**Hand-over after visit: servo motor for a robot and machine builder**

The customer needs a 750 W three-phase AC servo motor with a holding brake and an encoder. It drives one axis through a greased, closed reducer. Some axes hang, so the load must stay up when power fails.

**Duty**
- 2.39 N·m continuous at 3000 rpm, 7.1 N·m for three seconds, up to 4500 rpm, in 40 °C air.
- Cogging at creep speed: 2 % of rated torque at most, peak to peak.
- Brake: hold 2.5 N·m unpowered; release on 24 V ± 10 %, also when hot. It holds, it doesn't stop the axis.
- Feedback: incremental, 2500 lines a turn, with index and rotor position for starting. 5 V supply.
- Shaft: 392 N across at the middle of its free length, with 147 N along it either way. Bearing life 10,000 h at 3000 rpm.

**Fits to**
- Drive: 200 V class, at most 190 V between phases, 4.3 A continuous, 13 A for three seconds.
- Reducer: 60 H7 recess, 3 mm deep; four M6 threads on a 100 mm circle, at the corners of a square. Its clamp takes a plain 19 h6 shaft reaching 35 mm from the face.
- Harness: short flying leads with Mate-N-Lok plugs, 4-way for power and earth, 2-way for the brake, 15-way for the encoder.

**Room and mass**
- 200 mm behind the mounting face; 100 mm square about the shaft, but 60 mm from the axis on one side. Leads excepted.
- 4.2 kg at most.

**Surroundings**
Indoors, with dust and some coolant splash on the body. People pull on leads: 100 N must not reach the wires.

**Volume:** 20,000 a year.

The maker is an established motor and drives firm with pressing, winding, plastics, machining, coating and electronics lines of its own, and regular suppliers of castings, forgings, profiles, sheet metal, powder parts, rubber, springs and catalogue parts.

---

## What sizes the motor

750 W at 3000 rpm is 750 / 314 = 2.39 N·m. The M6 circle sets the flange: hole centres lie 35.4 mm from the middle, so an 85 mm square leaves 7.1 mm to the edge. The body is 80 mm across, with a flute in each corner for the bolt head.

The worst bearing case is 392 N across, 17.5 mm ahead of the face, with the shaft pulled forward. The brake must hold at its lowest friction, and release with a hot coil on 21.6 V.

## The line-up along the shaft

From the mounting face: front bearing at 4 to 16 mm, stator core at 28 to 83, brake at 100 to 133, rear bearing at 133.5 to 142.5, encoder from 148, end of cover at 177.4.

| Choice | Alternative | Why it loses |
|---|---|---|
| Brake ahead of the rear bearing | Brake behind it | The encoder disc sits 22 mm from the bearing's middle; the brake would add its 33 mm of overhang |
| Twelve separately wound stator segments | One-piece ring | The slot mouths are 1.7 mm wide; a winding needle for 0.85 mm wire needs wider mouths and a free lane in each slot |
| 12 slots, 8 poles | 9 slots, 8 poles | Less cogging, but a one-sided magnetic pull that loads the bearings |
| Extruded frame | Die-cast frame | 1° of draft over 97 mm is 1.7 mm, on a wall of 2.5 mm |
| Spring-applied brake | Permanent-magnet brake | That one releases only within a band of current; ours runs from 0.21 A (hot, 21.6 V) to 0.35 A (cold, 26.4 V) |

## Torque from a 75 mm core

The core is 75 mm across and 55 long, with a 38 mm bore. Rated torque asks a shear of 2.39 / (2π × 0.019² × 0.055) = 19 kPa at the bore, reasonable for an enclosed motor. Each tooth carries 43 turns of 0.8 mm wire, four coils in series a phase. I estimate 2.45 N·m at 4.3 A and 7.1 N·m at 13 A.

Current density is 4.3 / 0.503 = 8.55 A/mm². Copper loss at 130 °C is 3 × 4.3² × 0.88 Ω × 1.43 = 70 W, so the winding is potted in heat-conducting epoxy against the frame. The frame is shrunk on 0.08 to 0.10 mm tight. Aluminium outgrows the core by 11 × 10⁻⁶ × 75 × 90 = 0.074 mm at 110 °C, which leaves at least 0.006 mm on a core of exactly 75 mm. The core's own tolerance isn't in that sum, so the frame's bore has to be set from the smallest core.

## Killing the cogging

Twelve slots and eight poles cog every 15°. The magnets stand in two rows stepped by 7.5°, so the rows cancel. One sintered core serves both: its magnet places lie 3.75° off the keyway, and turning it end for end makes the step. The magnets are crowned, bonded and banded to 37 mm, leaving 0.5 mm to the stator. The key only sets the angle; the press fits carry the torque.

## Shaft and bearings

The 6004 in front and the 6002 behind are 128 mm apart. The front one takes 392 × 155.5 / 128 = 476 N across and 147 + 70 = 217 N along, the 70 N being the wave washer's preload. Its equivalent load is 0.56 × 476 + 1.78 × 217 = 653 N. Life is (9400 / 653)³ × 10⁶ / 180,000 = about 16,500 h.

A bevelled ring wedges the front bearing into the flange without play; the rear one floats. Bending at the relief groove under the front bearing's rear edge is 10.3 N·m on 19.6 mm, or 14 MPa. A notch factor of 4 makes that 56 MPa, against about 250 MPa for C45 in rotating bending, so the reducer's bore sizes the shaft, not strength.

## A brake that fails safe

Six springs press an armature, a friction disc and a fixed plate together. Each gives 8.7 N/mm × 3.9 mm = 34 N. With two faces at a mean radius of 23.5 mm and friction 0.3, torque is 2 × 0.3 × 204 × 0.0235 = 2.9 N·m; at the lining's rated 0.35 it is 3.4. Three ground collars set the 0.2 mm gap. I estimate that the hot coil pulls 360 N at 21.6 V against those 204 N, and still lifts the armature once wear has opened the gap to 0.32 mm.

## Reading the shaft

A glass disc with 2500 lines turns between an LED and a sensor chip. A magnetic ring would sit behind a brake coil that switches on and off, and would need shielding. The 0.4 mm sensor gap is gauged on each motor, because flange, frame, housing and shaft tolerances add up there. The encoder base turns 4° each way in slots, to line the start-up tracks up with the winding.

## Materials and processes

| Pieces | Material | Process and what it asks |
|---|---|---|
| Flange, brake housing | Aluminium A380 | Die-cast with draft, even walls and 0.5 mm stock on turned faces |
| Frame | Aluminium 6063-T6 | Extruded, so one section throughout; anodised, then bored and tapped, so that the earth screw meets bare metal |
| Stator laminations, 1,320 | Electrical steel M400-50A | Stamped; varnish-bonded, segments laser-welded |
| Rotor cores, brake body, hub, collars | Sintered steel | Pressed along the axis; critical faces or bores ground |
| Shaft | Steel C45 | Turned, ground, with wheel run-outs at the seats |
| Armature, brake plate | Steel DC01 | Blanked, ground flat, zinc plated |
| Friction disc | Bakelite lining | Hot-pressed, both sides faced |
| Tooth insulators, power cap | PBT-GF30 V0 | Moulded |
| Encoder cover, lead clamp | PBT-GF30 | Moulded |
| Encoder base | PPS-GF40 | Moulded |
| Encoder hub | Aluminium 6061-T6 | Turned, bore and disc seat in one holding |
| Grommets, window bush; gaskets | Rubber NBR | Moulded; die-cut |
| Slot liners | PET film laminate | Die-cut, folded hot |
| Ring board, encoder board | FR4 | Etched |
| Brake springs | Spring steel | Coiled |

Bearings, magnets, retaining ring, seal, wire, LED, sensor, glass disc, plugs and screws are bought.

## Getting the leads out

One 7.1 mm power lead carries phases, earth and brake pair. It leaves through a low cap on top, because a connector standing upright would crowd the 60 mm limit. A ferrule crimped on the jacket sits in a moulded box in the cap. The earth wire lies in a loop, so it goes taut last. The encoder lead leaves through a clamped rubber grommet at the rear.

## Assembly and service

1. Wind the segments, close and weld the ring, solder on the ring board, shrink on the frame, pot.
2. Press the rotor into the front bearing in its flange, and guide it into the stator.
3. Press on the brake hub, then slide the brake on in open view.
4. Fit rear bearing, housing, power cap, encoder and cover.

The brake can be replaced from the rear once the rear bearing is pulled off, but its gap isn't adjustable. The encoder must be lined up again after any removal. The stator can't be repaired.

## Check against the brief

| Target | Result | Verdict |
|---|---|---|
| 2.39 N·m at 4.3 A, 40 °C air | 2.45 N·m estimated | To be tested, with a heat run |
| 7.1 N·m at 13 A; 4500 rpm within 190 V | 7.1 N·m and 180 V estimated | To be tested; no torque margin, so a shortfall means a longer core |
| Cogging 2 % | About 1 % estimated | To be tested |
| Brake holds 2.5 N·m | 2.9 new, 2.8 worn, at friction 0.3 | Met at that friction while the springs lose under 10 %; their tolerance has to be set, and the lining is to be tested |
| Brake releases at 21.6 V, hot | 360 N against 204 N estimated | To be tested |
| 2500 lines, index, start position, 5 V | On the disc; fed by the drive's 5 V; thrust closes the 0.4 mm gap by up to 0.18, warmth opens it by 0.15 | To be tested over that range of gap |
| 392 N across, 10,000 h | 16,500 h | Met for fatigue; grease life at running heat is to be worked out |
| 147 N along | Pull rests on a shoulder; push rests on the front ring's press fit | Push to be tested |
| Reducer fit | 59.98 pilot 2 high; shaft reaches 35, of which the outer 32 are 18.99 across | Met, if the clamp begins behind the 3 mm recess: the shaft's 20 mm shoulder ends level with its floor. The customer must confirm, or the shoulder moves back |
| Harness | 4-, 2- and 15-way Mate-N-Lok plugs on the leads | Met |
| Room | 177.4 of 200 long, 85 of 100 square, 53 of 60 to the cap's top | Met |
| 4.2 kg | 3.6 kg estimated | To be weighed |
| 100 N on the leads | Cap box; rubber behind the encoder clamp | To be tested, encoder lead first |
| Dust and splash | Gaskets and sealed joints | To be tested |
| 20,000 a year | 240,000 segments to wind; encoder set on each motor | Line times to be worked out |

Weak spots:
- The brake has 0.65° of play each way: 0.45° at the square hub and 0.2° at the collars. A hanging load can sink by up to 1.3°, from one end of the play to the other, and further while the brake closes; ask the customer what drop is allowed.
- The encoder's LED is limited to 100 °C, below the 120 °C of the sensor chip. With the frame reckoned at 110 °C, the LED's temperature must be worked out before release; above its limit, it needs a higher-rated type.
- There is no oil seal at the shaft, so an oil-filled reducer would need one.

design.py (build123d, millimetres) builds the pieces and their assembly, and ends with product, the parts list, where each made piece names the folder of its shop programs. Its other words: bodies: what moves as one, the first standing still; joins: how the copies of a body hold; joints: a tree, each at 0 in the pose drawn; after: joints that move first; stops: copies that meet at the end of a range; springs: their two ends; cables: drawn only; order: each copy with the way it comes from, and how far; show: about six seconds of the product at work; stands: false if it is held, hung or bolted down; mounted: what a wall, door or bench holds; part_of: the larger machine; in_place: wound, tied or threaded where it sits; carries: the load of its use; yearly: how many are made in a year; spec: the ratings, loads, sizes and flows of such a product; drives: what moves each axis; tools: tool points with their payload; tolerances: datums, sizes and fits that matter, by piece. Part 1 of 3:

FILE: design.py
"""750 W AC servo motor: 12 slots, 8 poles, spring-applied brake, optical encoder of 2500 lines."""
import math

from build123d import *


# Round pieces have the shaft's axis as their z, counted to the rear, and y upward.
# Stations (..._AT) are counted from the flange's mounting face.

# Fluted outline of frame, brake housing and encoder cover
FRAME_W = 80
LOBE_R = 5
FLUTE_R = 8
TIE_A = FRAME_W / 2 - LOBE_R  # the centre of a lobe
TIE_B = TIE_A - FLUTE_R - LOBE_R
TIE_R = math.hypot(TIE_A, TIE_B)
TIE_ANGLE = math.degrees(math.atan2(TIE_B, TIE_A))
COVER_SCREW_ANGLE = 90 - TIE_ANGLE
STOCK = 0.5  # on the die castings' machined faces
ROOT_R = 0.7  # inside corners of castings and mouldings
LEAD_IN = 0.5
EDGE_BREAK = 0.2
PITCH = {3: 0.5, 4: 0.7}  # ISO metric coarse
CLEARANCE_HOLE = {3: 3.4, 4: 4.5}

# Flange; mounting face: four M6 bolts on PCD 100 round a 60 h7 pilot
FLANGE_W = 85
FLANGE_T = 8
FLANGE_CORNER_R = 6
LAND_H = 1
MOUNT_PCD = 100
MOUNT_HOLE_D = 6.6
MOUNT_CHAMFER = 0.5
PILOT_D = 59.98
PILOT_H = 2
RECESS_D = 31
RECESS_DEPTH = 3.3
SHAFT_HOLE_D = 24
TIE_CBORE_D = 8.5
TIE_CBORE_DEPTH = 4.4
SPIGOT_H = 3
SPIGOT_PLAY = 0.08
FLANGE_BOSS_D = 50
FLANGE_BOSS_END = 19.5
FLANGE_POCKET_D = 68
FLANGE_WEB = 3.5
FLANGE_RIBS = 8
RIB_T = 2.5
LIGHTENING_D = 6
CORE_PIN = (3.2, 39.6, 18.5)  # across, radius, degrees from a flat's middle
AXIS_HEIGHT = FLANGE_W / 2

# Bearings 6004 and 6002, sealed and greased: bore, outside, width, inner ring's outside
FRONT_BEARING = (20, 42, 12, 27)
REAR_BEARING = (15, 32, 9, 20.4)
FRONT_BEARING_AT = 4
FRONT_SEAT_D = 42.01
BEARING_RELIEF_D = 35
BEARING_RELIEF = 0.7
# A bevelled ring for a 42 bore wedges into its groove and locks the front bearing without play
CIRCLIP_D = 43.8  # as seated; it opens further behind a narrower bearing
CIRCLIP_T = 1.6
CIRCLIP_RIM_T = 1.3
CIRCLIP_BEVEL = 15
CIRCLIP_GROOVE_D = 44.9
CIRCLIP_GROOVE_W = 1.6  # at its floor; its front wall stays clear of the ring
CIRCLIP_AT = FRONT_BEARING_AT + FRONT_BEARING[2]

# Frame
FRAME_AT = FLANGE_T + LAND_H
FRAME_L = 97
FRAME_TOP = AXIS_HEIGHT + FRAME_W / 2
FRAME_FRONT_BORE = 73
FRAME_BORE = 74.92  # at most; shrunk over the stator, and still tight at 110 C
TIE_THREAD = 10
WINDOW_AT = 98  # the leads' way in, under the cap
WINDOW_W = 12
WINDOW_L = 9
WINDOW_R = 3.5
BUSH_T = 0.8
BUSH_L = 3.2
EARTH_X = 12
EARTH_AT = 98
STATOR_PIN = (2, 4)  # across, long; it clocks the stator and lies under the cap's gasket
STATOR_PIN_AT = 80
STATOR_PIN_SUNK = 0.1

# Stator: 43 turns a tooth give 2.45 N m at 4.3 A and 7.1 N m at 13 A, with the magnets at 80 C
SLOTS = 12
STATOR_AT = 28
LAMINATION_T = 0.5
STACK_L = 55
LAYERS = round(STACK_L / LAMINATION_T)
STATOR_D = 75
STATOR_BORE = 38
YOKE_X = 32  # the yoke's flat inner face
TOOTH_W = 6.4
TIP_W = 8.2
TIP_X = 20
FLARE_X = 21
SLOT_CORNER_R = 0.5
LOCK_AT_R = 35.2  # rib and groove that line the segments up
LOCK_R = 0.8
LOCK_PLAY = 0.03
WELD_GROOVE = 0.5  # sinks the bead of each laser-welded seam
PIN_GROOVE = (2.3, 1.5)  # wide, deep
PEG_X = 33.7
PEG_HOLE_D = 2
HALF_SLOT = 180 / SLOTS
SADDLE_H = 3.6
OUTER_SUPPORT_H = SADDLE_H + 4.6
SOLDER_ROOM = 1.4
INNER_SUPPORT_H = SADDLE_H + 2.2
LINER_T = 0.25
LINER_OVERHANG = 2.3  # with the film's edge, over 2.5 of creepage to the core even without the resin
LINER_FROM_X = 21.05
LINER_LIP_Y = 5.4
FLAP_TO_X = 21.5
FLAP_GAP = 0.04  # to the middle of the slot
COIL_STEPS = [(21.4, 1.6), (23, 2.35), (25.7, 3.1), (28.6, 3.85)]  # where each step of layers begins, and its build
RESIN_BORE = STATOR_BORE + 0.4
RESIN_NOSE = [(25, 7), (28, 8.7)]  # radius, and how far it stands ahead of the core; the flange's boss lies in its hollow
COIL_WIRE_D = 0.85
COIL_END_R = 29.5
COIL_END_ANGLE = HALF_SLOT / 2
FIRST_TOOTH = 60 + COIL_END_ANGLE  # brings the three phase pads under the window
BOARD_T = 1.6
RING_BOARD_AT = STATOR_AT + STACK_L + OUTER_SUPPORT_H
RING_BOARD_D = 71
RING_BOARD_BORE = 28
COIL_HOLE_D = 1.2
PHASE_PAD_R = 33
PHASE_HOLE_D = 1.4
PHASE_ANGLES = [FIRST_TOOTH - COIL_END_ANGLE + k * 360 / SLOTS for k in range(3)]
STATOR_PIN_X = (STATOR_D - PIN_GROOVE[1]) / 2 * math.cos(math.radians(FIRST_TOOTH + 360 / SLOTS))  # over the second tooth

# Rotor: crowned magnets in two rows, half a cogging period apart, keep cogging and ripple to 1% of the rated torque
POLES = 8
ROW_STEP = 180 / math.lcm(SLOTS, POLES)
ROW_L = STACK_L / 2
FIRST_POLE = 90 + ROW_STEP / 2  # the keyway is at 90, so a core that is turned end for end makes the step
CORE_D = 30
CORE_BORE = 21
CORE_LAND = (32, 2.5)  # across, thick: it stops the magnets, and the rotor is balanced on its face
CORE_L = ROW_L + CORE_LAND[1]
CORE_AT = STATOR_AT - CORE_LAND[1]
CORE_RIB_W = 1.6
CORE_RIB_H = 0.8
KEY = (4, 45)  # square, long; DIN 6885 A
KEY_AT = CORE_AT + 2 * CORE_L + 4 - KEY[1]  # each core finds the key before its press begins
KEY_SUNK = 2.5
KEY_PLAY = 0.1
KEYWAY_DEPTH = 1.8
MAGNET_T = 3
MAGNET_CROWN_R = 13
MAGNET_L = ROW_L - 0.1
GLUE_GAP = 0.02
BAND_D = 37

# Brake housing
HOUSING_AT = FRAME_AT + FRAME_L
HOUSING_L = 42
HOUSING_DRAFT = 1
HOUSING_SWELL = 0.3  # at the parting line, half way along
TIE_SEAT = 36.5
TIE_RELIEF_R = 4
TIE_WASHER = (4.1, 7.6, 0.9)  # bore, outside, thick
BRAKE_ROOM_D = 71
BRAKE_SEAT = 27
BRAKE_REGISTER_H = 1.5
END_WALL_T = 3
REAR_SEAT_D = 32.02  # the rear bearing floats
REAR_BEARING_AT = HOUSING_AT + BRAKE_SEAT + 0.5
WAVE_WASHER_H = 2  # it preloads both bearings with 70 N; the front one takes the thrust both ways
REAR_SEAT_END = BRAKE_SEAT + 0.5 + REAR_BEARING[2] + WAVE_WASHER_H
REAR_BOSS_D = 39
REAR_BOSS_END = 40.5
SEAL = (12, 22, 4)  # shaft, outside, width
SEAL_LIP_D = 19
SEAL_BOSS_D = 26
REAR_SPIGOT_D = 73.6
REAR_SPIGOT_H = 2
SPIGOT_GAP = 12  # where the gasket passes inside a tie screw
REAR_ROOM_D = 70.5
SEAL_FROM = HOUSING_L + REAR_SPIGOT_H - SEAL[2]
SCREW_BOSS_D = 8.5
COVER_THREAD = 5
COVER_BOSS_L = 8.5
LIGHTENING_DEPTH = 24

# Brake: six springs of 34 N hold 3.4 N m on a lining of friction 0.35 (2.9 at 0.3). At 120 C and 21.6 V the coil pulls 360 N
# across the new gap and 230 N across 0.3, and lifts the armature until wear has opened the gap to 0.32
BRAKE_D = 66
BRAKE_BORE = 19
BRAKE_BODY_L = 23
BRAKE_RECESS = (REAR_BEARING[1] + 1, 0.5)  # across, deep: room in its back for the rear bearing to float
BRAKE_PCD = 58.5
BRAKE_THREAD = 9
BRAKE_MOUNT_ANGLE = 15
COLLAR_ANGLE = BRAKE_MOUNT_ANGLE + 90
SPRING_ANGLES = [BRAKE_MOUNT_ANGLE + a + 120 * k for k in range(3) for a in (30, 60)]
COIL_POCKET = (35, 51, 18)  # inside, outside, depth
POTTING_T = 1.6
POTTING_SUNK = 0.4
LEAD_SLOT_W = 3.4
LEAD_SLOT_DEPTH = 8
SPRING_POCKET_D = 5
SPRING_POCKET_DEPTH = 12
SPRING_D = 4.7
SPRING_WIRE = 0.8
SPRING_COILS = 8
SPRING_FREE = 16.1
BRAKE_GAP = 0.2  # held to 0.03 by the ground collars and armature and the faced disc
SPRING_FITTED = SPRING_POCKET_DEPTH + BRAKE_GAP
PLATE_T = 2.8  # ground from 3 mm sheet
ARMATURE_T = 3.8  # ground from 4 mm sheet
ARMATURE_D = 65
PLATE_BORE = 41
COLLAR_D = 6.5
COLLAR_BORE = 3.3
COLLAR_NOTCH_W = COLLAR_D + 0.2
COLLAR_THREAD = 9
COUNTERSINK_D = 5.8
DISC_D = 51
DISC_T = 3
LINING_BORE = 43
DISC_BOSS = (39.6, 2.2)  # across, how far it stands into the plate's bore
DISC_LEAD_IN = 0.8
DISC_WEB_SUNK = 0.5
COLLAR_L = BRAKE_GAP + ARMATURE_T + DISC_T
HUB_SQUARE = 25
HUB_CORNER_R = 3
HUB_CHAMFER = (0.5, 0.15)  # and the flat in which it ends, for the punch
HUB_BORE = 18
HUB_L = 6
HUB_PLAY = 0.15  # with the armature's notches, 0.65 degrees of backlash each way
BRAKE_AT = HOUSING_AT + BRAKE_SEAT - BRAKE_BODY_L  # the pole face
ARMATURE_AT = BRAKE_AT - BRAKE_GAP - ARMATURE_T
DISC_AT = ARMATURE_AT - DISC_T
PLATE_AT = DISC_AT - PLATE_T
HUB_AT = BRAKE_AT - ARMATURE_T - 1 - HUB_L

# Encoder: parallel blue light passes the disc onto a phased array, which has its reticle on the chip
ENCODER_AT = HOUSING_AT + HOUSING_L
BASE_D = 66
BASE_T = 2.5
BASE_SCREW_R = 28.5
BASE_SCREW_ANGLE = BRAKE_MOUNT_ANGLE + 60
BASE_THREAD = 6.5
PHASING = 4  # degrees each way in the slots; stator pin, key and the shaft's flat leave an error of 2 at most
SHROUD_BORE = 42
SHROUD_T = 1.5
POST_R = 24
POST_D = 5
POST_CORE = (2.6, 6.3)  # across, deep
POST_ANGLE = BRAKE_MOUNT_ANGLE
TAPPING_PILOT = 1.8
BOARD_PEG = (2, 3.6)  # across, and across its post; two of them register the sensor over the tracks
BOARD_PEG_R = 23.3
BOARD_PEG_ANGLE = POST_ANGLE - 30
BOARD_PEG_PLAY = 0.05
TRACK_R = 17.5
LED_CAN = (4.7, 3.8)  # TO-46: across, high
LED_FLANGE = (5.4, 0.6)  # across, thick
LED_H = 5.6  # over its lens
LED_PITCH = 2.54
LED_LEADS = 3.6
LED_SEAT = 3.5
TOWER_D = 8.6
TOWER_H = 9.5
SHROUD_H = 13.4
KEY_NOTCH = (4, 9)  # wide, deep: the way to the hub's set screw
GAUGE_NOTCH = (5, 2.5)  # wide, deep: the feeler's way to the sensor
ENCODER_BOARD_AT = ENCODER_AT + SHROUD_H
SENSOR = (5, 0.9)  # across, thick
SENSOR_GAP = 0.4  # gauged on each motor; a push on the shaft closes it by 0.18 at most, and warming opens it by 0.15
GLASS = (18, 39, 1)  # bore, outside, thick
GLASS_FLOAT = 0.3  # on the hub's pilot, so that its tracks can be centred optically
# From the set screw to the disc's index, anticlockwise from the rear. U rises at the index, which passes the sensor as a north pole faces a U tooth
INDEX_ANGLE = 90 - FIRST_TOOTH
GLASS_AT = ENCODER_BOARD_AT - SENSOR[1] - SENSOR_GAP - GLASS[2]
ENCODER_BOARD_D = 58
ENCODER_BOARD_BORE = 13
ENCODER_BOARD_TOP = 22
ENCODER_BOARD_HOLE_D = 2.4
DRIVER_NOTCH_R = 3.5
LED_WIRES_AT = (7.5, -25.2)
LED_PAD_D = 0.9
SOCKET_Y = 12.5
ENCODER_HUB_AT = 151.5
ENCODER_HUB_SLIDE = 1  # along the shaft, which takes up the tolerances of shaft, flange, frame and housing
ENCODER_HUB_D = 15
ENCODER_HUB_BORE = 8
ENCODER_HUB_FLANGE = (24, 2)  # across, thick
ENCODER_HUB_NECK_D = 11  # stands through the board, for the gripper
ENCODER_HUB_L = 13.5
SET_SCREW_L = 4
SET_SCREW_AT = ENCODER_HUB_AT + 2.9

# Shaft: 19 h6, 35 long, plain
SHAFT_D = 18.99
SHAFT_OUT = 35
CORE_FIT = 0.02
HUB_FIT = 0.03
SHAFT_END = ENCODER_HUB_AT + ENCODER_HUB_L - ENCODER_HUB_SLIDE
SHAFT_STEPS = [  # diameter, from, to, ground
    (SHAFT_D, -SHAFT_OUT, -3, True),
    (FRONT_BEARING[0] + 0.01, -3, CIRCLIP_AT, True),
    (24.5, CIRCLIP_AT, CORE_AT, False),
    (CORE_BORE + CORE_FIT, CORE_AT, CORE_AT + 2 * CORE_L, True),
    (CORE_BORE - 0.2, CORE_AT + 2 * CORE_L, HUB_AT, False),
    (HUB_BORE + HUB_FIT, HUB_AT, HUB_AT + HUB_L, True),
    (HUB_BORE - 0.2, HUB_AT + HUB_L, REAR_BEARING_AT, False),
    (REAR_BEARING[0] + 0.01, REAR_BEARING_AT, REAR_BEARING_AT + REAR_BEARING[2] + 0.5, True),
    (SEAL[0], REAR_BEARING_AT + REAR_BEARING[2] + 0.5, ENCODER_HUB_AT - ENCODER_HUB_SLIDE, True),
    (ENCODER_HUB_BORE - 0.01, ENCODER_HUB_AT - ENCODER_HUB_SLIDE, SHAFT_END, True),
]
SHAFT_CHAMFER = 0.5
RELIEF_W = 0.9  # the grinding wheel's run-out at each shoulder
RELIEF_DEPTH = 0.2
CENTRE_D = 3.6
KEY_FLOOR = CORE_BORE / 2 - KEY_SUNK
SHAFT_FLAT = (3.5, 5)  # from the axis, long: in line with the key, under the encoder hub's set screw

# Encoder cover, lead clamp and grommet
COVER_GASKET_T = 1
GASKET_SQUEEZE = 0.2  # of its thickness
GROMMET_SQUEEZE = 0.2  # a side
COVER_AT = ENCODER_AT + (1 - GASKET_SQUEEZE) * COVER_GASKET_T
COVER_L = 25.2
COVER_WALL = 3
COVER_DRAFT = 0.7
COVER_EDGE_R = 1
DOME_H = 3.4
DOME_FLAT_D = 42
DOME_D = 76
COVER_TUBE_R = 4.2
SEAL_BAND = 2  # the gasket's way round the tie screws' reliefs
CLAMP_RIB = (2.8, 36.6, 33.9)  # wide, lower edge at the rim and at the rear
HUMP_W = 29.4
HUMP_RIDGE_W = 21.4
HUMP_FOOT = FRAME_W / 2 + 0.3
HUMP_CEILING = 39
SLOPE_ANGLE = 22
SLOPE_L = 13
CLAMP_T = 4.2
CLAMP_RIM = 0.6  # upright foot that takes the gate
CLAMP_TOP = (21, 18.4, 9.6)  # front, rear, length
CLAMP_SCREW_X = 7.6
NOTCH_R = 4.7
NOTCH_MOUTH = 11
GROMMET_COLLAR = (9, 2)  # across its tip, high
GLAND = (9.1, 8.4, 1.9)  # the clamp's cone, which closes the collar on the lead: across mouth and floor, deep
GROMMET_DEPTH = 5
TONGUE = (19.4, 5.4)  # wide, long
TONGUE_GAP = 0.3  # to the cover's rim
TONGUE_PROUD = 1
LEAD_D = 7.1
GROMMET_BORE = LEAD_D - 0.3
FERRULE = (8.6, 4, 6.4)  # a hexagon crimped into each lead's jacket: across flats, long, bore

# Power cap: x across, y to the rear, z up
CAP_AT = 77
CAP_W = 36
CAP_L = 32
CAP_H = 11.8
CAP_SHOULDER = 4.9
CAP_TOP_W = 30
CAP_TOP_L = 24
CAP_WALL = 2
CAP_DRAFT = 2
CAP_SCREW_X = 13.5
CAP_SCREW_Y = 12.5
CAP_POCKET_W = 7
CAP_FLOOR = 2.5
CAP_LEAD_Z = 4.4
CAP_GASKET_T = 1.5
CAP_GASKET_PROUD = 0.4
CAP_Z = FRAME_TOP + (1 - GASKET_SQUEEZE) * CAP_GASKET_T
CAP_GROMMET = (13, 5)  # wide, long
CAP_RIB_T = 1.5
FERRULE_PLAY = 0.1  # a side
CAP_EDGE_R = 0.7

# Plugs: AMP Mini-Universal Mate-N-Lok
PLUG_PITCH = 4.14
PLUG_BODY_L = 12
PLUG_L = 22
SLEEVE_D = 8.3
SLEEVE_L = 18


def tan(degrees):
    return math.tan(math.radians(degrees))


def polar(radius, degrees):
    return radius * math.cos(math.radians(degrees)), radius * math.sin(math.radians(degrees))


def ring_of(radius, count, start):
    return [polar(radius, start + k * 360 / count) for k in range(count)]


def section(points, rounds=()):
    """Half section through the axis, from (radius, z); rounds: (index of a corner, radius)."""
    with BuildSketch(Plane.XZ) as sketch:
        with BuildLine():
            Polyline(*points, close=True)
        make_face()
        for k, radius in rounds:
            fillet(sketch.vertices().sort_by_distance((*points[k], 0))[0], radius)
    return sketch.sketch


def fluted(z=0, grow=0):
    """The motor's outline: four flats, eight lobes, and four flutes that clear the mounting bolts."""
    with BuildSketch(Plane.XY.offset(z)) as sketch:
        with BuildLine():
            lobe, flute = LOBE_R + grow, FLUTE_R - grow
            for k in range(4):
                at = lambda x, y: Vector(x, y).rotate(Axis.Z, 90 * k)
                Line(at(TIE_A + lobe, -TIE_B), at(TIE_A + lobe, TIE_B))
                RadiusArc(at(TIE_A + lobe, TIE_B), at(TIE_A, TIE_B + lobe), -lobe)
                RadiusArc(at(TIE_A, TIE_B + lobe), at(TIE_B + lobe, TIE_A), flute)
                RadiusArc(at(TIE_B + lobe, TIE_A), at(TIE_B, TIE_A + lobe), -lobe)
        make_face()
    return sketch.sketch


def drilled_depth(d, thread):
    return thread + 3 * PITCH[d]


def tapped_hole(d, thread):
    """A blind thread from z = 0 down, with its tap drill's hole and point."""
    core, depth = (d - PITCH[d]) / 2, drilled_depth(d, thread)
    with BuildPart() as hole:
        revolve(section([(0, 0), (d / 2, 0), (d / 2, -thread), (core, -thread), (core, -depth), (0, -depth - core * tan(31))]), Axis.Z)
    return hole.part


def cone(d, z_from, z_to, draft):
    """A round boss or core, d across at z_from, that narrows toward z_to."""
    with BuildPart() as body:
        revolve(section([(0, z_from), (d / 2, z_from), (d / 2 - abs(z_to - z_from) * tan(draft), z_to), (0, z_to)]), Axis.Z)
    return body.part


def rims(part, *places):
    """Whole circles about the axis, each the nearest to a (radius, z)."""
    circles = part.edges().filter_by(GeomType.CIRCLE).filter_by(lambda edge: edge.is_closed)
    return [min(circles, key=lambda edge: abs(edge.radius - radius) + (edge.arc_center - Vector(0, 0, z)).length) for radius, z in places]


def chamfered_bore(d, length):
    with BuildPart() as bore:
        revolve(section([(0, 0), (d / 2 + LEAD_IN, 0), (d / 2, LEAD_IN), (d / 2, length - LEAD_IN), (d / 2 + LEAD_IN, length), (0, length)]), Axis.Z)
    return bore.part


def ring(bore, outside, length):
    with BuildPart() as body:
        with BuildSketch():
            Circle(outside / 2)
            Circle(bore / 2, mode=Mode.SUBTRACT)
        extrude(amount=length)
    return body.part


# ---------------------------------------------------------------- flange, frame, brake housing

# Turned outlines, (radius, z), in the order in which the tool meets them
FLANGE_FRONT = [(PILOT_D / 2 - LEAD_IN, -PILOT_H), (PILOT_D / 2, LEAD_IN - PILOT_H), (PILOT_D / 2, 0)]
FLANGE_RECESS = [(RECESS_D / 2 + 0.3, -PILOT_H), (RECESS_D / 2, 0.3 - PILOT_H), (RECESS_D / 2, RECESS_DEPTH - PILOT_H), (SHAFT_HOLE_D / 2, RECESS_DEPTH - PILOT_H)]
FLANGE_SPIGOT_D = FRAME_FRONT_BORE - SPIGOT_PLAY
FLANGE_SPIGOT = [(FLANGE_SPIGOT_D / 2 - LEAD_IN, FRAME_AT + SPIGOT_H), (FLANGE_SPIGOT_D / 2, FRAME_AT + SPIGOT_H - LEAD_IN), (FLANGE_SPIGOT_D / 2, FRAME_AT)]
FLANGE_SEAT = [
    (FRONT_SEAT_D / 2 + LEAD_IN, FLANGE_BOSS_END), (FRONT_SEAT_D / 2, FLANGE_BOSS_END - LEAD_IN), (FRONT_SEAT_D / 2, FRONT_BEARING_AT),
    (BEARING_RELIEF_D / 2, FRONT_BEARING_AT), (BEARING_RELIEF_D / 2, FRONT_BEARING_AT - BEARING_RELIEF),
    (SHAFT_HOLE_D / 2, FRONT_BEARING_AT - BEARING_RELIEF), (SHAFT_HOLE_D / 2, RECESS_DEPTH - PILOT_H)]


def circlip_flank(radius):
    """The point at this radius on the cone where the ring's bevel meets its groove."""
    return radius, CIRCLIP_AT + CIRCLIP_RIM_T + (CIRCLIP_D / 2 - radius) * tan(CIRCLIP_BEVEL)


# Floor of the ring's groove, and its rear flank carried on into the bore
CIRCLIP_FLANK = [circlip_flank(CIRCLIP_GROOVE_D / 2), circlip_flank(FRONT_SEAT_D / 2 - 1)]
CIRCLIP_GROOVE_AT = CIRCLIP_FLANK[0][1] - CIRCLIP_GROOVE_W
CORE_PINS = [*ring_of(CORE_PIN[1], 4, -CORE_PIN[2]), *ring_of(CORE_PIN[1], 4, CORE_PIN[2])]


def flange_casting():
    """The flange as it leaves the die, parted at the plate's rear face."""
    spigot_end, boss_end = FRAME_AT + SPIGOT_H, FLANGE_BOSS_END + STOCK
    with BuildPart() as pocket:  # between two ribs
        with BuildSketch(Plane.XY.offset(spigot_end)) as sector:
            Circle(FLANGE_POCKET_D / 2)
            Circle(FLANGE_BOSS_D / 2, mode=Mode.SUBTRACT)
            with Locations((RIB_T / 2 / math.sin(math.pi / FLANGE_RIBS), 0)):
                Polygon((0, 0), polar(FRAME_W, -180 / FLANGE_RIBS), polar(FRAME_W, 180 / FLANGE_RIBS), align=None, mode=Mode.INTERSECT)
            fillet(sector.vertices(), 2)
        extrude(amount=FLANGE_WEB - spigot_end, taper=3.5)
        fillet(pocket.edges().group_by(Axis.Z)[0], 1)
    with BuildPart() as flange:
        with BuildSketch(Plane.XY.offset(FLANGE_T)):
            RectangleRounded(FLANGE_W, FLANGE_W, FLANGE_CORNER_R)
        extrude(amount=-FLANGE_T - STOCK, taper=1.7)
        extrude(fluted(FLANGE_T), amount=LAND_H + STOCK, taper=4)
        add(cone(PILOT_D + 2.5 * STOCK, -STOCK, -PILOT_H - STOCK, 4))
        add(cone(FLANGE_SPIGOT_D + 2.5 * STOCK, FRAME_AT, spigot_end, 3))
        add(cone(FLANGE_BOSS_D - 0.2, spigot_end, boss_end, 2))
        with PolarLocations(0, FLANGE_RIBS):
            add(pocket.part, mode=Mode.SUBTRACT)
        add(cone(FRONT_SEAT_D - STOCK, boss_end, FRONT_BEARING_AT + STOCK, 2.2), mode=Mode.SUBTRACT)
        add(cone(BEARING_RELIEF_D - STOCK, FRONT_BEARING_AT + STOCK, FRONT_BEARING_AT - BEARING_RELIEF + STOCK, 10), mode=Mode.SUBTRACT)
        add(cone(SHAFT_HOLE_D - STOCK, FRONT_BEARING_AT, 0, 5), mode=Mode.SUBTRACT)
        add(cone(RECESS_D - STOCK, -PILOT_H - STOCK, RECESS_DEPTH - PILOT_H - STOCK, 5), mode=Mode.SUBTRACT)
        fillet(rims(flange, (PILOT_D / 2, -STOCK), (RECESS_D / 2, RECESS_DEPTH - PILOT_H - STOCK), (FLANGE_SPIGOT_D / 2, FRAME_AT + STOCK),
                    (FRONT_SEAT_D / 2, FRONT_BEARING_AT + STOCK)), ROOT_R)
        with PolarLocations(MOUNT_PCD / 2, 4, 45):
            add(cone(MOUNT_HOLE_D - 0.2, FLANGE_T, -STOCK, 3.3), mode=Mode.SUBTRACT)
            add(cone(MOUNT_HOLE_D + 2 * MOUNT_CHAMFER, FLANGE_T, FLANGE_T - 2 * MOUNT_CHAMFER, 45), mode=Mode.SUBTRACT)
        with PolarLocations(TIE_R, 4, TIE_ANGLE):
            add(cone(TIE_CBORE_D - STOCK, -STOCK, TIE_CBORE_DEPTH - STOCK, 5), mode=Mode.SUBTRACT)
        with PolarLocations(TIE_R, 4, COVER_SCREW_ANGLE):  # lightening holes under the frame's plain lobes
            add(cone(LIGHTENING_D, FRAME_AT + STOCK, FLANGE_WEB, 4), mode=Mode.SUBTRACT)
        with Locations(*CORE_PINS):
            add(cone(CORE_PIN[0], FRAME_AT + STOCK, FLANGE_WEB, 4), mode=Mode.SUBTRACT)
    return flange.part


def make_flange():
    far, front, rear = FLANGE_W, -PILOT_H - 1, FLANGE_BOSS_END + 1
    with BuildPart() as flange:
        add(flange_casting())
        revolve(section([(0, front), (0, RECESS_DEPTH - PILOT_H), *FLANGE_RECESS[::-1], *FLANGE_FRONT, (far, 0), (far, front)]), Axis.Z, mode=Mode.SUBTRACT)
        revolve(section([(FLANGE_SPIGOT[0][0], rear), *FLANGE_SPIGOT, (far, FRAME_AT), (far, rear)]), Axis.Z, mode=Mode.SUBTRACT)
        revolve(section([(0, rear), (far, rear), (far, FLANGE_BOSS_END), *FLANGE_SEAT, (0, FLANGE_SEAT[-1][1])]), Axis.Z, mode=Mode.SUBTRACT)
        revolve(section([(0, CIRCLIP_GROOVE_AT), (CIRCLIP_GROOVE_D / 2, CIRCLIP_GROOVE_AT), *CIRCLIP_FLANK, (0, CIRCLIP_FLANK[1][1])]), Axis.Z, mode=Mode.SUBTRACT)
        with Locations(Plane.XY.reverse()):
            with PolarLocations(MOUNT_PCD / 2, 4, 45):
                Hole(MOUNT_HOLE_D / 2, 2 * FLANGE_T)
        with Locations(*[Location((x, y, 0), (180, 0, 0)) for x, y in ring_of(TIE_R, 4, TIE_ANGLE)]):
            CounterBoreHole(CLEARANCE_HOLE[4] / 2, TIE_CBORE_D / 2, TIE_CBORE_DEPTH, FRAME_AT)
    return flange.part


FRAME_SHOULDER = STATOR_AT - FRAME_AT
FRAME_TOP_HOLES = [(-CAP_SCREW_X, CAP_AT + CAP_SCREW_Y), (CAP_SCREW_X, CAP_AT + CAP_SCREW_Y), (EARTH_X, EARTH_AT)]  # M3: x, station


def make_frame():
    front, bore = FRAME_FRONT_BORE / 2, FRAME_BORE / 2
    top = Plane((0, FRAME_W / 2, -FRAME_AT), x_dir=(1, 0, 0), z_dir=(0, -1, 0))  # its y is the station
    with BuildPart() as frame:
        extrude(fluted(), amount=FRAME_L)
        revolve(section([(0, 0), (front + LEAD_IN, 0), (front, LEAD_IN), (front, FRAME_SHOULDER), (bore, FRAME_SHOULDER),
                         (bore, FRAME_L - LEAD_IN), (bore + LEAD_IN, FRAME_L), (0, FRAME_L)]), Axis.Z, mode=Mode.SUBTRACT)
        for x, y in ring_of(TIE_R, 4, TIE_ANGLE):
            with Locations(Location((x, y, 0), (180, 0, 0)), Location((x, y, FRAME_L))):
                add(tapped_hole(4, TIE_THREAD), mode=Mode.SUBTRACT)
        with BuildSketch(top):
            with Locations((0, WINDOW_AT)):
                RectangleRounded(WINDOW_W, WINDOW_L, WINDOW_R)
            with Locations(*FRAME_TOP_HOLES):
                Circle(3 / 2)
            with Locations((STATOR_PIN_X, STATOR_PIN_AT)):
                Circle(STATOR_PIN[0] / 2)
        extrude(amount=8, mode=Mode.SUBTRACT)
    return frame.part


HOUSING_SPIGOT_D = FRAME_BORE - SPIGOT_PLAY
HOUSING_END = HOUSING_L + REAR_SPIGOT_H
BRAKE_REGISTER_D = BRAKE_D + 0.2
HOUSING_SPIGOT = [(HOUSING_SPIGOT_D / 2 - LEAD_IN, -SPIGOT_H), (HOUSING_SPIGOT_D / 2, LEAD_IN - SPIGOT_H), (HOUSING_SPIGOT_D / 2, 0)]
HOUSING_SEATS = [
    (BRAKE_REGISTER_D / 2 + LEAD_IN, BRAKE_SEAT - BRAKE_REGISTER_H), (BRAKE_REGISTER_D / 2, BRAKE_SEAT - BRAKE_REGISTER_H + LEAD_IN), (BRAKE_REGISTER_D / 2, BRAKE_SEAT),
    (REAR_SEAT_D / 2 + 0.3, BRAKE_SEAT), (REAR_SEAT_D / 2, BRAKE_SEAT + 0.3), (REAR_SEAT_D / 2, REAR_SEAT_END), (SEAL_LIP_D / 2, REAR_SEAT_END), (SEAL_LIP_D / 2, SEAL_FROM)]
HOUSING_REAR_SPIGOT = [(REAR_SPIGOT_D / 2 - LEAD_IN, HOUSING_END), (REAR_SPIGOT_D / 2, HOUSING_END - LEAD_IN), (REAR_SPIGOT_D / 2, HOUSING_L)]
HOUSING_SEAL_BORE = [(SEAL[1] / 2 + LEAD_IN, HOUSING_END), (SEAL[1] / 2, HOUSING_END - LEAD_IN), (SEAL[1] / 2, SEAL_FROM), (SEAL_LIP_D / 2, SEAL_FROM)]
BRAKE_BOSS_END = BRAKE_SEAT + 9


def tie_corner(z, grow=0):
    """The corner that is cut away for a tie screw's head."""
    radius = TIE_RELIEF_R + grow
    with BuildSketch(Plane.XY.offset(z)) as sketch:
        with Locations((TIE_A - radius, TIE_B - radius)):
            RectangleRounded(4 * LOBE_R, 4 * LOBE_R, radius, align=Align.MIN)
    return sketch.sketch


def housing_casting():
    """The brake housing as it leaves the die, parted half way along."""
    wall, step = BRAKE_SEAT + END_WALL_T, BRAKE_SEAT - BRAKE_REGISTER_H
    room, rear_room = BRAKE_ROOM_D / 2, REAR_ROOM_D / 2
    with BuildPart() as relief:
        extrude(tie_corner(TIE_SEAT), amount=HOUSING_END - TIE_SEAT, taper=-2)
    with BuildPart() as housing:
        extrude(fluted(HOUSING_L / 2, HOUSING_SWELL), amount=HOUSING_L / 2 + STOCK, both=True, taper=HOUSING_DRAFT)
        add(cone(HOUSING_SPIGOT_D + 2.5 * STOCK, 0, -SPIGOT_H, 3))
        add(cone(REAR_SPIGOT_D + 1.5 * STOCK, HOUSING_L, HOUSING_END, 3))
        fillet(rims(housing, (HOUSING_SPIGOT_D / 2, -STOCK), (REAR_SPIGOT_D / 2, HOUSING_L + STOCK)), ROOT_R)
        # The brake's room and the rear bearing's seat
        revolve(section([(0, -SPIGOT_H), (room, -SPIGOT_H), (room - 0.7, step), (BRAKE_REGISTER_D / 2 - 0.3, step), (BRAKE_REGISTER_D / 2 - STOCK, BRAKE_SEAT - STOCK),
                         (REAR_SEAT_D / 2 - 0.3, BRAKE_SEAT - STOCK), (REAR_SEAT_D / 2 - 0.8, REAR_SEAT_END - STOCK), (SEAL_LIP_D / 2 - 0.3, REAR_SEAT_END - STOCK),
                         (SEAL_LIP_D / 2 - STOCK, SEAL_FROM + STOCK), (SEAL[1] / 2 - 0.6, SEAL_FROM + STOCK), (SEAL[1] / 2 - 0.3, HOUSING_END), (0, HOUSING_END)],
                        [(corner, ROOT_R) for corner in (2, 4, 6, 9)]), Axis.Z, mode=Mode.SUBTRACT)
        # The encoder's side, with bosses for brake and encoder screws
        revolve(section([(SEAL_BOSS_D / 2 + 0.3, HOUSING_END), (SEAL_BOSS_D / 2 + STOCK, REAR_BOSS_END), (REAR_BOSS_D / 2, REAR_BOSS_END), (REAR_BOSS_D / 2 + 0.6, wall),
                         (rear_room - 0.55, wall), (rear_room, HOUSING_END)], [(corner, ROOT_R) for corner in (1, 3, 4)]), Axis.Z, mode=Mode.SUBTRACT)
        for radius, start, end in ((BRAKE_PCD / 2, BRAKE_MOUNT_ANGLE, BRAKE_BOSS_END), (BASE_SCREW_R, BASE_SCREW_ANGLE, HOUSING_L + STOCK)):
            with PolarLocations(radius, 3, start):
                add(cone(SCREW_BOSS_D, wall - 1, end, 3))
            with BuildSketch(Plane.XY.offset(wall - 1)):
                with PolarLocations((REAR_BOSS_D + REAR_ROOM_D) / 4, 3, start):
                    Rectangle((REAR_ROOM_D - REAR_BOSS_D) / 2 + 2, RIB_T + 0.5)
            extrude(amount=BRAKE_BOSS_END - wall, taper=3)
        with PolarLocations(0, 4):
            add(relief.part, mode=Mode.SUBTRACT)
        # The lobes are cored from the brake's side
        with BuildSketch(Plane.XY.offset(-SPIGOT_H)):
            with PolarLocations(TIE_R - LOBE_R, 4, COVER_SCREW_ANGLE):
                SlotCenterToCenter(2 * LOBE_R, LIGHTENING_D + 0.5)
        extrude(amount=SPIGOT_H + LIGHTENING_DEPTH, taper=1.5, mode=Mode.SUBTRACT)
        with PolarLocations(TIE_R, 4, COVER_SCREW_ANGLE):
            add(cone(LIGHTENING_D - 1.1, LIGHTENING_DEPTH, HOUSING_L - COVER_BOSS_L, 3), mode=Mode.SUBTRACT)
        with PolarLocations(TIE_R, 4, TIE_ANGLE):
            add(cone(LIGHTENING_D + 0.3, -SPIGOT_H, LIGHTENING_DEPTH, 1.9), mode=Mode.SUBTRACT)
            add(cone(CLEARANCE_HOLE[4] - 0.2, TIE_SEAT, LIGHTENING_DEPTH, 2.5), mode=Mode.SUBTRACT)
    return housing.part


def make_brake_housing():
    far, front, rear = FRAME_W, -SPIGOT_H - 1, HOUSING_END + 1
    seal_boss = (SEAL_BOSS_D - SPIGOT_PLAY) / 2
    with BuildPart() as housing:
        add(housing_casting())
        revolve(section([(HOUSING_SPIGOT[0][0], front), *HOUSING_SPIGOT, (far, 0), (far, front)]), Axis.Z, mode=Mode.SUBTRACT)
        revolve(section([(0, HOUSING_SEATS[0][1]), *HOUSING_SEATS, (0, SEAL_FROM)]), Axis.Z, mode=Mode.SUBTRACT)
        revolve(section([(HOUSING_REAR_SPIGOT[0][0], rear), *HOUSING_REAR_SPIGOT, (far, HOUSING_L), (far, rear)]), Axis.Z, mode=Mode.SUBTRACT)
        revolve(section([(0, HOUSING_END), *HOUSING_SEAL_BORE, (0, SEAL_FROM)]), Axis.Z, mode=Mode.SUBTRACT)
        # The encoder base's pilot and its three pads
        revolve(section([(seal_boss, rear), (seal_boss, HOUSING_L), (REAR_ROOM_D / 2 - 1, HOUSING_L), (REAR_ROOM_D / 2 - 1, rear)]), Axis.Z, mode=Mode.SUBTRACT)
        with Locations((0, 0, HOUSING_L)):
            with PolarLocations(TIE_R, 4, TIE_ANGLE):
                Hole(CLEARANCE_HOLE[4] / 2, HOUSING_L)
                Box(TIE_R / 2, SPIGOT_GAP, REAR_SPIGOT_H, align=(Align.CENTER, Align.CENTER, Align.MIN), mode=Mode.SUBTRACT)
            with PolarLocations(TIE_R, 4, COVER_SCREW_ANGLE):
                add(tapped_hole(3, COVER_THREAD), mode=Mode.SUBTRACT)
            with PolarLocations(BASE_SCREW_R, 3, BASE_SCREW_ANGLE):
                add(tapped_hole(3, BASE_THREAD), mode=Mode.SUBTRACT)
            with PolarLocations(BRAKE_PCD / 2, 3, BRAKE_MOUNT_ANGLE):
                Hole(CLEARANCE_HOLE[4] / 2, HOUSING_L - BRAKE_SEAT)
    return housing.part


# ---------------------------------------------------------------- encoder cover, clamp, power cap

# The hump's front slope: x across, y down the slope, z along the lead
SLOPE_UP = Vector(0, math.sin(math.radians(SLOPE_ANGLE)), math.cos(math.radians(SLOPE_ANGLE)))
SLOPE = Plane(Vector(0, HUMP_FOOT, 0) + SLOPE_UP * SLOPE_L / 2, x_dir=(1, 0, 0), z_dir=(0, SLOPE_UP.Z, -SLOPE_UP.Y))
RIDGE = Vector(0, HUMP_FOOT, 0) + SLOPE_UP * SLOPE_L
CLAMP_PILOT_DEPTH = 5.9  # blind
CLAMP_HOLE_D = 2.4


def lead_notch(grow=0):
    """The U in the hump's slope that takes the grommet, open toward the cover's rim."""
    with BuildPart() as notch:
        with BuildSketch(SLOPE.offset(1)):
            with BuildLine():
                radius, mouth = NOTCH_R + grow, NOTCH_MOUTH / 2 + grow
                Polyline((-radius, 0), (-mouth, SLOPE_L), (mouth, SLOPE_L), (radius, 0))
                ThreePointArc((radius, 0), (0, -radius), (-radius, 0))
            make_face()
        extrude(amount=-11)
    return notch.part


def cover_room():
    """What the core forms inside the encoder cover."""
    depth = COVER_L - COVER_WALL
    with BuildPart() as hollow:  # under the hump
        with BuildSketch():
            with Locations((0, HUMP_CEILING)):
                RectangleRounded(HUMP_W - 2 * COVER_WALL, HUMP_CEILING - DOME_FLAT_D / 4, 1.5, align=(Align.CENTER, Align.MAX))
        extrude(amount=depth + DOME_H, taper=COVER_DRAFT)
        fillet(hollow.edges().group_by(Axis.Z)[-1], ROOT_R)
    with BuildPart() as rib:  # takes the tip of a clamp screw
        for z, width, edge in ((0, *CLAMP_RIB[:2]), (depth + DOME_H, CLAMP_RIB[0] + 0.5, CLAMP_RIB[2])):
            with BuildSketch(Plane.XY.offset(z)):
                with Locations((0, edge)):
                    RectangleRounded(width, 10, 0.5, align=(Align.CENTER, Align.MIN))
        loft(ruled=True)
    with BuildPart() as corner:  # presses the gasket inside a tie screw's relief
        extrude(tie_corner(0, SEAL_BAND), amount=COVER_L, taper=-COVER_DRAFT)
    with BuildPart() as room:
        extrude(fluted(0, -COVER_WALL), amount=depth, taper=COVER_DRAFT)
        fillet(room.edges().group_by(Axis.Z)[-1], ROOT_R)
        revolve(section([(0, depth), (DOME_D / 2 - COVER_WALL, depth), (DOME_FLAT_D / 2, depth + DOME_H), (0, depth + DOME_H)]), Axis.Z)
        for z, top, inset in ((0, RIDGE.Y - 2, 0), (depth, FRAME_W / 2 - 0.5, 0.4)):  # the hump is hollow behind the notch
            with BuildSketch(Plane.XY.offset(z)):
                with Locations((0, top)):
                    RectangleRounded(2 * (NOTCH_R - inset) - 0.2, 12, 1, align=(Align.CENTER, Align.MAX))
        loft(ruled=True)
        add(hollow.part)
        with GridLocations(2 * CLAMP_SCREW_X, 0, 2, 1):
            add(rib.part, mode=Mode.SUBTRACT)
        with PolarLocations(0, 4):
            add(corner.part, mode=Mode.SUBTRACT)
        with PolarLocations(TIE_R, 4, COVER_SCREW_ANGLE):
            add(cone(2 * COVER_TUBE_R + 2 * COVER_L * tan(COVER_DRAFT), COVER_L, 0, COVER_DRAFT), mode=Mode.SUBTRACT)
    return room.part


def cover_skin():
    """The encoder cover's outside."""
    end = COVER_L + DOME_H
    with BuildPart() as hump:
        for z, inset in ((0, 0), (end, 0.8)):
            with BuildSketch(Plane.XY.offset(z)):
                foot, ridge = HUMP_W / 2 - inset, HUMP_RIDGE_W / 2 + 0.3 - inset
                Polygon((foot, DOME_FLAT_D / 4), (foot, HUMP_FOOT), (ridge, RIDGE.Y), (-ridge, RIDGE.Y), (-foot, HUMP_FOOT), (-foot, DOME_FLAT_D / 4), align=None)
        loft(ruled=True)
        with BuildSketch(Plane.YZ) as side:
            Polygon((0, 0), (HUMP_FOOT, 0), (RIDGE.Y, RIDGE.Z), (HUMP_FOOT + 0.2, end), (0, end), align=None)
            fillet(side.vertices().sort_by_distance((HUMP_FOOT, end, 0))[0], COVER_EDGE_R)
        extrude(amount=HUMP_W, both=True, mode=Mode.INTERSECT)
    with BuildPart() as cover:
        extrude(fluted(), amount=COVER_L, taper=COVER_DRAFT)
        fillet(cover.edges().group_by(Axis.Z)[-1], COVER_EDGE_R)
        with BuildSketch(Plane.XZ):
            with BuildLine():
                Polyline((DOME_D / 2, COVER_L), (0, COVER_L), (0, end), (DOME_FLAT_D / 2, end))
                TangentArc((DOME_FLAT_D / 2, end), (DOME_D / 2, COVER_L), tangent=(1, 0))
            make_face()
        revolve(axis=Axis.Z)
        add(hump.part)
    return cover.part


def cover_moulding():
    with BuildPart() as cover:
        add(cover_skin())
        add(cover_room(), mode=Mode.SUBTRACT)
        add(lead_notch(), mode=Mode.SUBTRACT)
        with PolarLocations(TIE_R, 4, COVER_SCREW_ANGLE):
            add(cone(CLEARANCE_HOLE[3] + 0.5, 0, COVER_L, 0.55), mode=Mode.SUBTRACT)
        with PolarLocations(TIE_R, 4, TIE_ANGLE):  # the other four lobes are cored
            add(cone(LIGHTENING_D + 0.5, 0, COVER_L - COVER_WALL, COVER_DRAFT), mode=Mode.SUBTRACT)
    return cover.part


def make_encoder_cover():
    with BuildPart() as cover:
        add(cover_moulding())
        with Locations(SLOPE):
            with GridLocations(2 * CLAMP_SCREW_X, 0, 2, 1):
                Cylinder(TAPPING_PILOT / 2, CLAMP_PILOT_DEPTH, align=(Align.CENTER, Align.CENTER, Align.MAX), mode=Mode.SUBTRACT)
    return cover.part


def make_cover_gasket():
    with BuildPart() as gasket:
        extrude(fluted(), amount=COVER_GASKET_T)
        with BuildSketch():
            Circle(REAR_SPIGOT_D / 2 + 0.1)
            with PolarLocations(0, 4):
                add(tie_corner(0, SEAL_BAND), mode=Mode.SUBTRACT)
            with Locations((0, FRAME_W / 2)):  # its ends press on the grommet
                Rectangle(NOTCH_R + NOTCH_MOUTH / 2, 2 * LOBE_R)
            with PolarLocations(TIE_R, 4, COVER_SCREW_ANGLE):
                Circle(CLEARANCE_HOLE[3] / 2 - 0.1)
        extrude(amount=COVER_GASKET_T, mode=Mode.SUBTRACT)
    return gasket.part

def make_lead_clamp():
    with BuildPart() as clamp:
        foot = (HUMP_W, HUMP_RIDGE_W, SLOPE_L)
        for z, (front, rear, length) in ((0, foot), (CLAMP_RIM, [size - 0.05 for size in foot]), (CLAMP_T, CLAMP_TOP)):
            with BuildSketch(Plane.XY.offset(z)) as outline:
                Polygon((front / 2, length / 2), (-front / 2, length / 2), (-rear / 2, -length / 2), (rear / 2, -length / 2), align=None)
                fillet(outline.vertices(), 0.6)
        loft(ruled=True)
        revolve(section([(0, 0), (GLAND[0] / 2, 0), (GLAND[1] / 2, GLAND[2]), (0, GLAND[2])]), Axis.Z, mode=Mode.SUBTRACT)
        add(cone(LEAD_D + 0.4, CLAMP_T, 0, 2), mode=Mode.SUBTRACT)
        with GridLocations(2 * CLAMP_SCREW_X, 0, 2, 1):
            add(cone(CLAMP_HOLE_D + 0.1, 0, CLAMP_T, 0.7), mode=Mode.SUBTRACT)
    return clamp.part


def make_encoder_grommet():
    """Squeezed between the cover's notch and the housing's face; its origin is on the slope, with z along the lead."""
    front = ENCODER_AT - COVER_AT - 2 * GROMMET_SQUEEZE
    with BuildPart() as tongue:  # half an oval on the housing's top
        with BuildSketch(Plane((0, FRAME_W / 2, -TONGUE_GAP), x_dir=(1, 0, 0), z_dir=(0, 1, 0))):
            Ellipse(TONGUE[0] / 2, TONGUE[1])
            Rectangle(2 * TONGUE[0], 2 * TONGUE[1], align=(Align.CENTER, Align.MIN), mode=Mode.INTERSECT)
        extrude(amount=TONGUE_PROUD)
        fillet(tongue.edges().group_by(Axis.Y)[-1].filter_by(GeomType.ELLIPSE), TONGUE_PROUD / 2)
    with BuildPart() as bung:
        add(lead_notch(GROMMET_SQUEEZE))
        with BuildSketch(Plane.YZ):
            inner = SLOPE.origin - SLOPE.z_dir * GROMMET_DEPTH
            floor, back = REAR_SPIGOT_D / 2 + 0.2, inner + SLOPE_UP * SLOPE_L / 2
            knee = inner + SLOPE_UP * (floor - inner.Y) / SLOPE_UP.Y
            Polygon((floor, front), (HUMP_FOOT, front), (HUMP_FOOT, 0), (RIDGE.Y, RIDGE.Z), (back.Y, back.Z), (floor, knee.Z), align=None)
        extrude(amount=NOTCH_MOUTH, both=True, mode=Mode.INTERSECT)
        add(tongue.part)
    with BuildPart() as grommet:
        add(SLOPE.to_local_coords(bung.part))
        add(cone(GROMMET_COLLAR[0], GROMMET_COLLAR[1], -1, -3))
        Cylinder(GROMMET_BORE / 2, 4 * GROMMET_DEPTH, mode=Mode.SUBTRACT)
    return grommet.part


def cap_block(inset):
    """The power cap's outside, or with an inset its room."""
    lean = CAP_SHOULDER * tan(CAP_DRAFT)
    levels = [(0, CAP_W, 0, CAP_L), (CAP_SHOULDER - inset * 0.4, CAP_W - 2 * lean, lean, CAP_L - lean), (CAP_H - inset, CAP_TOP_W + inset * 0.6, 3 * lean, CAP_TOP_L + inset * 0.5)]
    with BuildPart() as block:
        for z, width, front, rear in levels:
            with BuildSketch(Plane.XY.offset(z)):
                with Locations((0, (front + rear) / 2)):
                    RectangleRounded(width - 2 * inset, rear - front - 2 * inset, 0.8)
        loft(ruled=True)
        if not inset:
            fillet(block.edges().group_by(Axis.Z)[-1], CAP_EDGE_R)
    return block.part


def cap_pockets(z, grow, taper):
    """The two open pockets for the cap's screws."""
    with BuildPart() as pockets:
        with BuildSketch(Plane.XY.offset(z)):
            with Locations((-CAP_SCREW_X - CAP_W / 4, CAP_SCREW_Y), (CAP_SCREW_X + CAP_W / 4, CAP_SCREW_Y)):
                SlotCenterToCenter(CAP_W / 2, CAP_POCKET_W + 2 * grow)
        extrude(amount=CAP_H, taper=taper)
    return pockets.part


def lead_gate(width, front, rear):
    """An arch round the power lead, open below."""
    with BuildPart() as gate:
        with BuildSketch(Plane.XZ.offset(-front)):
            with BuildLine():
                Polyline((-width / 2, CAP_LEAD_Z), (-width / 2 - 0.2, 0), (width / 2 + 0.2, 0), (width / 2, CAP_LEAD_Z))
                ThreePointArc((width / 2, CAP_LEAD_Z), (0, CAP_LEAD_Z + width / 2), (-width / 2, CAP_LEAD_Z))
            make_face()
        extrude(amount=rear - front, dir=(0, 1, 0))
    return gate.part


CAP_GATE_W = LEAD_D + 1.9
CAP_RIB_Y = CAP_WALL + CAP_GROMMET[1] + 0.5
FERRULE_Y = CAP_RIB_Y + CAP_RIB_T + FERRULE_PLAY
ANCHOR_END = FERRULE_Y + FERRULE[1] + FERRULE_PLAY + CAP_RIB_T


def cap_room():
    """What the core forms inside the power cap."""
    pocket = (FERRULE[0] + 2 * FERRULE_PLAY + 0.2, FERRULE[1] + 2 * FERRULE_PLAY + 0.2)  # at the rim; it narrows with the draft
    with BuildPart() as room:
        add(cap_block(CAP_WALL))
        add(cap_pockets(0, 1.4, -1), mode=Mode.SUBTRACT)
        with BuildSketch():  # a rib behind the grommet, and behind that a box that holds the lead's ferrule against pull, push and twist
            with Locations((0, CAP_RIB_Y)):
                Rectangle(CAP_W, CAP_RIB_T - 0.1, align=(Align.CENTER, Align.MIN))
                Rectangle(pocket[0] + 2 * CAP_RIB_T, ANCHOR_END - CAP_RIB_Y, align=(Align.CENTER, Align.MIN))
        extrude(amount=CAP_H, taper=-0.6, mode=Mode.SUBTRACT)
        with BuildSketch():
            with Locations((0, FERRULE_Y + FERRULE[1] / 2)):
                Rectangle(*pocket)
        extrude(amount=CAP_H - CAP_WALL, taper=0.6)
        add(lead_gate(CAP_GATE_W, -1, CAP_WALL + 1))
        add(lead_gate(LEAD_D + 0.2, CAP_WALL + 1, ANCHOR_END + 1))
    return room.part


def make_power_cap():
    with BuildPart() as cap:
        add(cap_block(0))
        add(cap_room(), mode=Mode.SUBTRACT)
        add(cap_pockets(CAP_FLOOR, 0, -1), mode=Mode.SUBTRACT)
        with Locations((-CAP_SCREW_X, CAP_SCREW_Y, CAP_FLOOR), (CAP_SCREW_X, CAP_SCREW_Y, CAP_FLOOR)):
            Hole(CLEARANCE_HOLE[3] / 2, CAP_FLOOR)
    return cap.part


def make_power_grommet():
    """Drawn from the cap's front edge, like the cap but for its nose."""
    with BuildPart() as grommet:
        with Locations((0, CAP_RIB_Y - 0.1, 0)):
            Box(*CAP_GROMMET, CAP_H - CAP_WALL + 0.4, align=(Align.CENTER, Align.MAX, Align.MIN))
        fillet(grommet.edges().filter_by(Axis.Y).group_by(Axis.Z)[-1], 3)
        add(lead_gate(CAP_GATE_W + 2 * GROMMET_SQUEEZE, 0.5, CAP_RIB_Y - 1))
        with Locations(Location((0, 0, CAP_LEAD_Z), (90, 0, 0))):
            Cylinder(GROMMET_BORE / 2, CAP_L, mode=Mode.SUBTRACT)
    return grommet.part


CAP_GASKET_HALF = [(8.8, 8.7), (8.8, 14.6), (12, 17.6), (15.2, 17.6), (15.2, 29)]  # of its opening


def make_cap_gasket():
    with BuildPart() as gasket:
        with BuildSketch() as outline:
            with Locations((0, CAP_L / 2)):
                Rectangle(CAP_W + 2 * CAP_GASKET_PROUD, CAP_L + 2 * CAP_GASKET_PROUD)
            Polygon(*CAP_GASKET_HALF, *[(-x, y) for x, y in CAP_GASKET_HALF[::-1]], align=None, mode=Mode.SUBTRACT)
            fillet(outline.vertices(), 1)
            with Locations((-CAP_SCREW_X, CAP_SCREW_Y), (CAP_SCREW_X, CAP_SCREW_Y)):
                Circle(CLEARANCE_HOLE[3] / 2 - 0.1, mode=Mode.SUBTRACT)
        extrude(amount=CAP_GASKET_T)
    return gasket.part


def make_window_bush():
    """Keeps the wires off the window's edges."""
    with BuildPart() as bush:
        for grow, height in ((BUSH_T, BUSH_T), (0.1, -BUSH_L)):
            with BuildSketch():
                RectangleRounded(WINDOW_W + 2 * grow, WINDOW_L + 2 * grow, WINDOW_R + grow)
                RectangleRounded(WINDOW_W - 2 * BUSH_T, WINDOW_L - 2 * BUSH_T, WINDOW_R - BUSH_T, mode=Mode.SUBTRACT)
            extrude(amount=height)
    return bush.part


# ---------------------------------------------------------------- stator

def make_stator_lamination():
    """One T of a segment, along x from the motor's axis."""
    with BuildPart() as lamination:
        with BuildSketch() as outline:
            Circle(STATOR_D / 2)
            half = [(0, TIP_W / 2), (TIP_X, TIP_W / 2), (FLARE_X, TOOTH_W / 2), (YOKE_X, TOOTH_W / 2), (YOKE_X, YOKE_X * tan(HALF_SLOT)), polar(STATOR_D, HALF_SLOT)]
            Polygon(*[(x, -y) for x, y in half], *half[::-1], align=None, mode=Mode.INTERSECT)
            Circle(STATOR_BORE / 2, mode=Mode.SUBTRACT)
            fillet([outline.vertices().sort_by_distance((YOKE_X, y, 0))[0] for y in (-TOOTH_W / 2, TOOTH_W / 2)], SLOT_CORNER_R)
            chamfer([outline.vertices().sort_by_distance((*polar(STATOR_D / 2, a), 0))[0] for a in (-HALF_SLOT, HALF_SLOT)], WELD_GROOVE)
            with Locations((STATOR_D / 2, 0)):
                RectangleRounded(2 * PIN_GROOVE[1], PIN_GROOVE[0], 0.25, mode=Mode.SUBTRACT)
            with Locations(polar(LOCK_AT_R, HALF_SLOT)):
                Circle(LOCK_R - LOCK_PLAY)
            with Locations(polar(LOCK_AT_R, -HALF_SLOT)):
                Circle(LOCK_R, mode=Mode.SUBTRACT)
            with Locations((PEG_X, 0)):
                Circle(PEG_HOLE_D / 2, mode=Mode.SUBTRACT)
        extrude(amount=LAMINATION_T)
    return lamination.part


def make_tooth_insulator():
    """Caps one end of a segment: a saddle with a window, between the inner and the outer coil support."""
    inner_from = STATOR_BORE / 2 + 0.5
    with BuildPart() as insulator:
        with BuildSketch():  # foot on the yoke
            Polygon((YOKE_X, -7.6), (YOKE_X + 2.5, -7.6), (PEG_X + 2, -2), (PEG_X + 2, 2), (YOKE_X + 2.5, 7.6), (YOKE_X, 7.6), align=None)
        extrude(amount=1.2)
        with BuildSketch():  # outer support
            with Locations((YOKE_X, 0)):
                Rectangle(1.5, 15.2, align=(Align.MIN, Align.CENTER))
        extrude(amount=OUTER_SUPPORT_H, taper=1)
        with Locations((YOKE_X, 0, OUTER_SUPPORT_H)):  # its middle carries the ring board, between the soldered wire ends
            with GridLocations(0, 15.2, 1, 2):
                Box(4, 10, 2 * SOLDER_ROOM, mode=Mode.SUBTRACT)
        with BuildSketch():  # inner support
            with Locations((inner_from, 0)):
                Rectangle(1.3, 9.6, align=(Align.MIN, Align.CENTER))
        extrude(amount=INNER_SUPPORT_H, taper=1)
        with BuildSketch(Plane.YZ.offset(inner_from + 0.5)) as saddle:
            Rectangle(TOOTH_W, SADDLE_H, align=(Align.CENTER, Align.MIN))
            fillet(saddle.vertices().group_by(Axis.Y)[-1], 1.2)
        extrude(amount=YOKE_X - inner_from)
        with BuildSketch():  # window for the heat-conducting resin
            with Locations(((FLARE_X + YOKE_X) / 2, 0)):
                RectangleRounded(8.4, TOOTH_W - 2.8, 0.6)
        extrude(amount=SADDLE_H, mode=Mode.SUBTRACT)
        with Locations((PEG_X, 0, 0)):
            add(cone(PEG_HOLE_D - 0.1, 0, -1.5, 3))
    return insulator.part


def slot_middle(x, gap):
    """The point at x that lies gap short of the middle of the slot."""
    return x, x * tan(HALF_SLOT) - gap / math.cos(math.radians(HALF_SLOT))


# The liner's outer face: lip, tooth, yoke, flap
LINER_PATH = [(LINER_FROM_X, LINER_LIP_Y), (LINER_FROM_X, TOOTH_W / 2), (YOKE_X, TOOTH_W / 2), slot_middle(YOKE_X, FLAP_GAP), slot_middle(FLAP_TO_X, FLAP_GAP)]
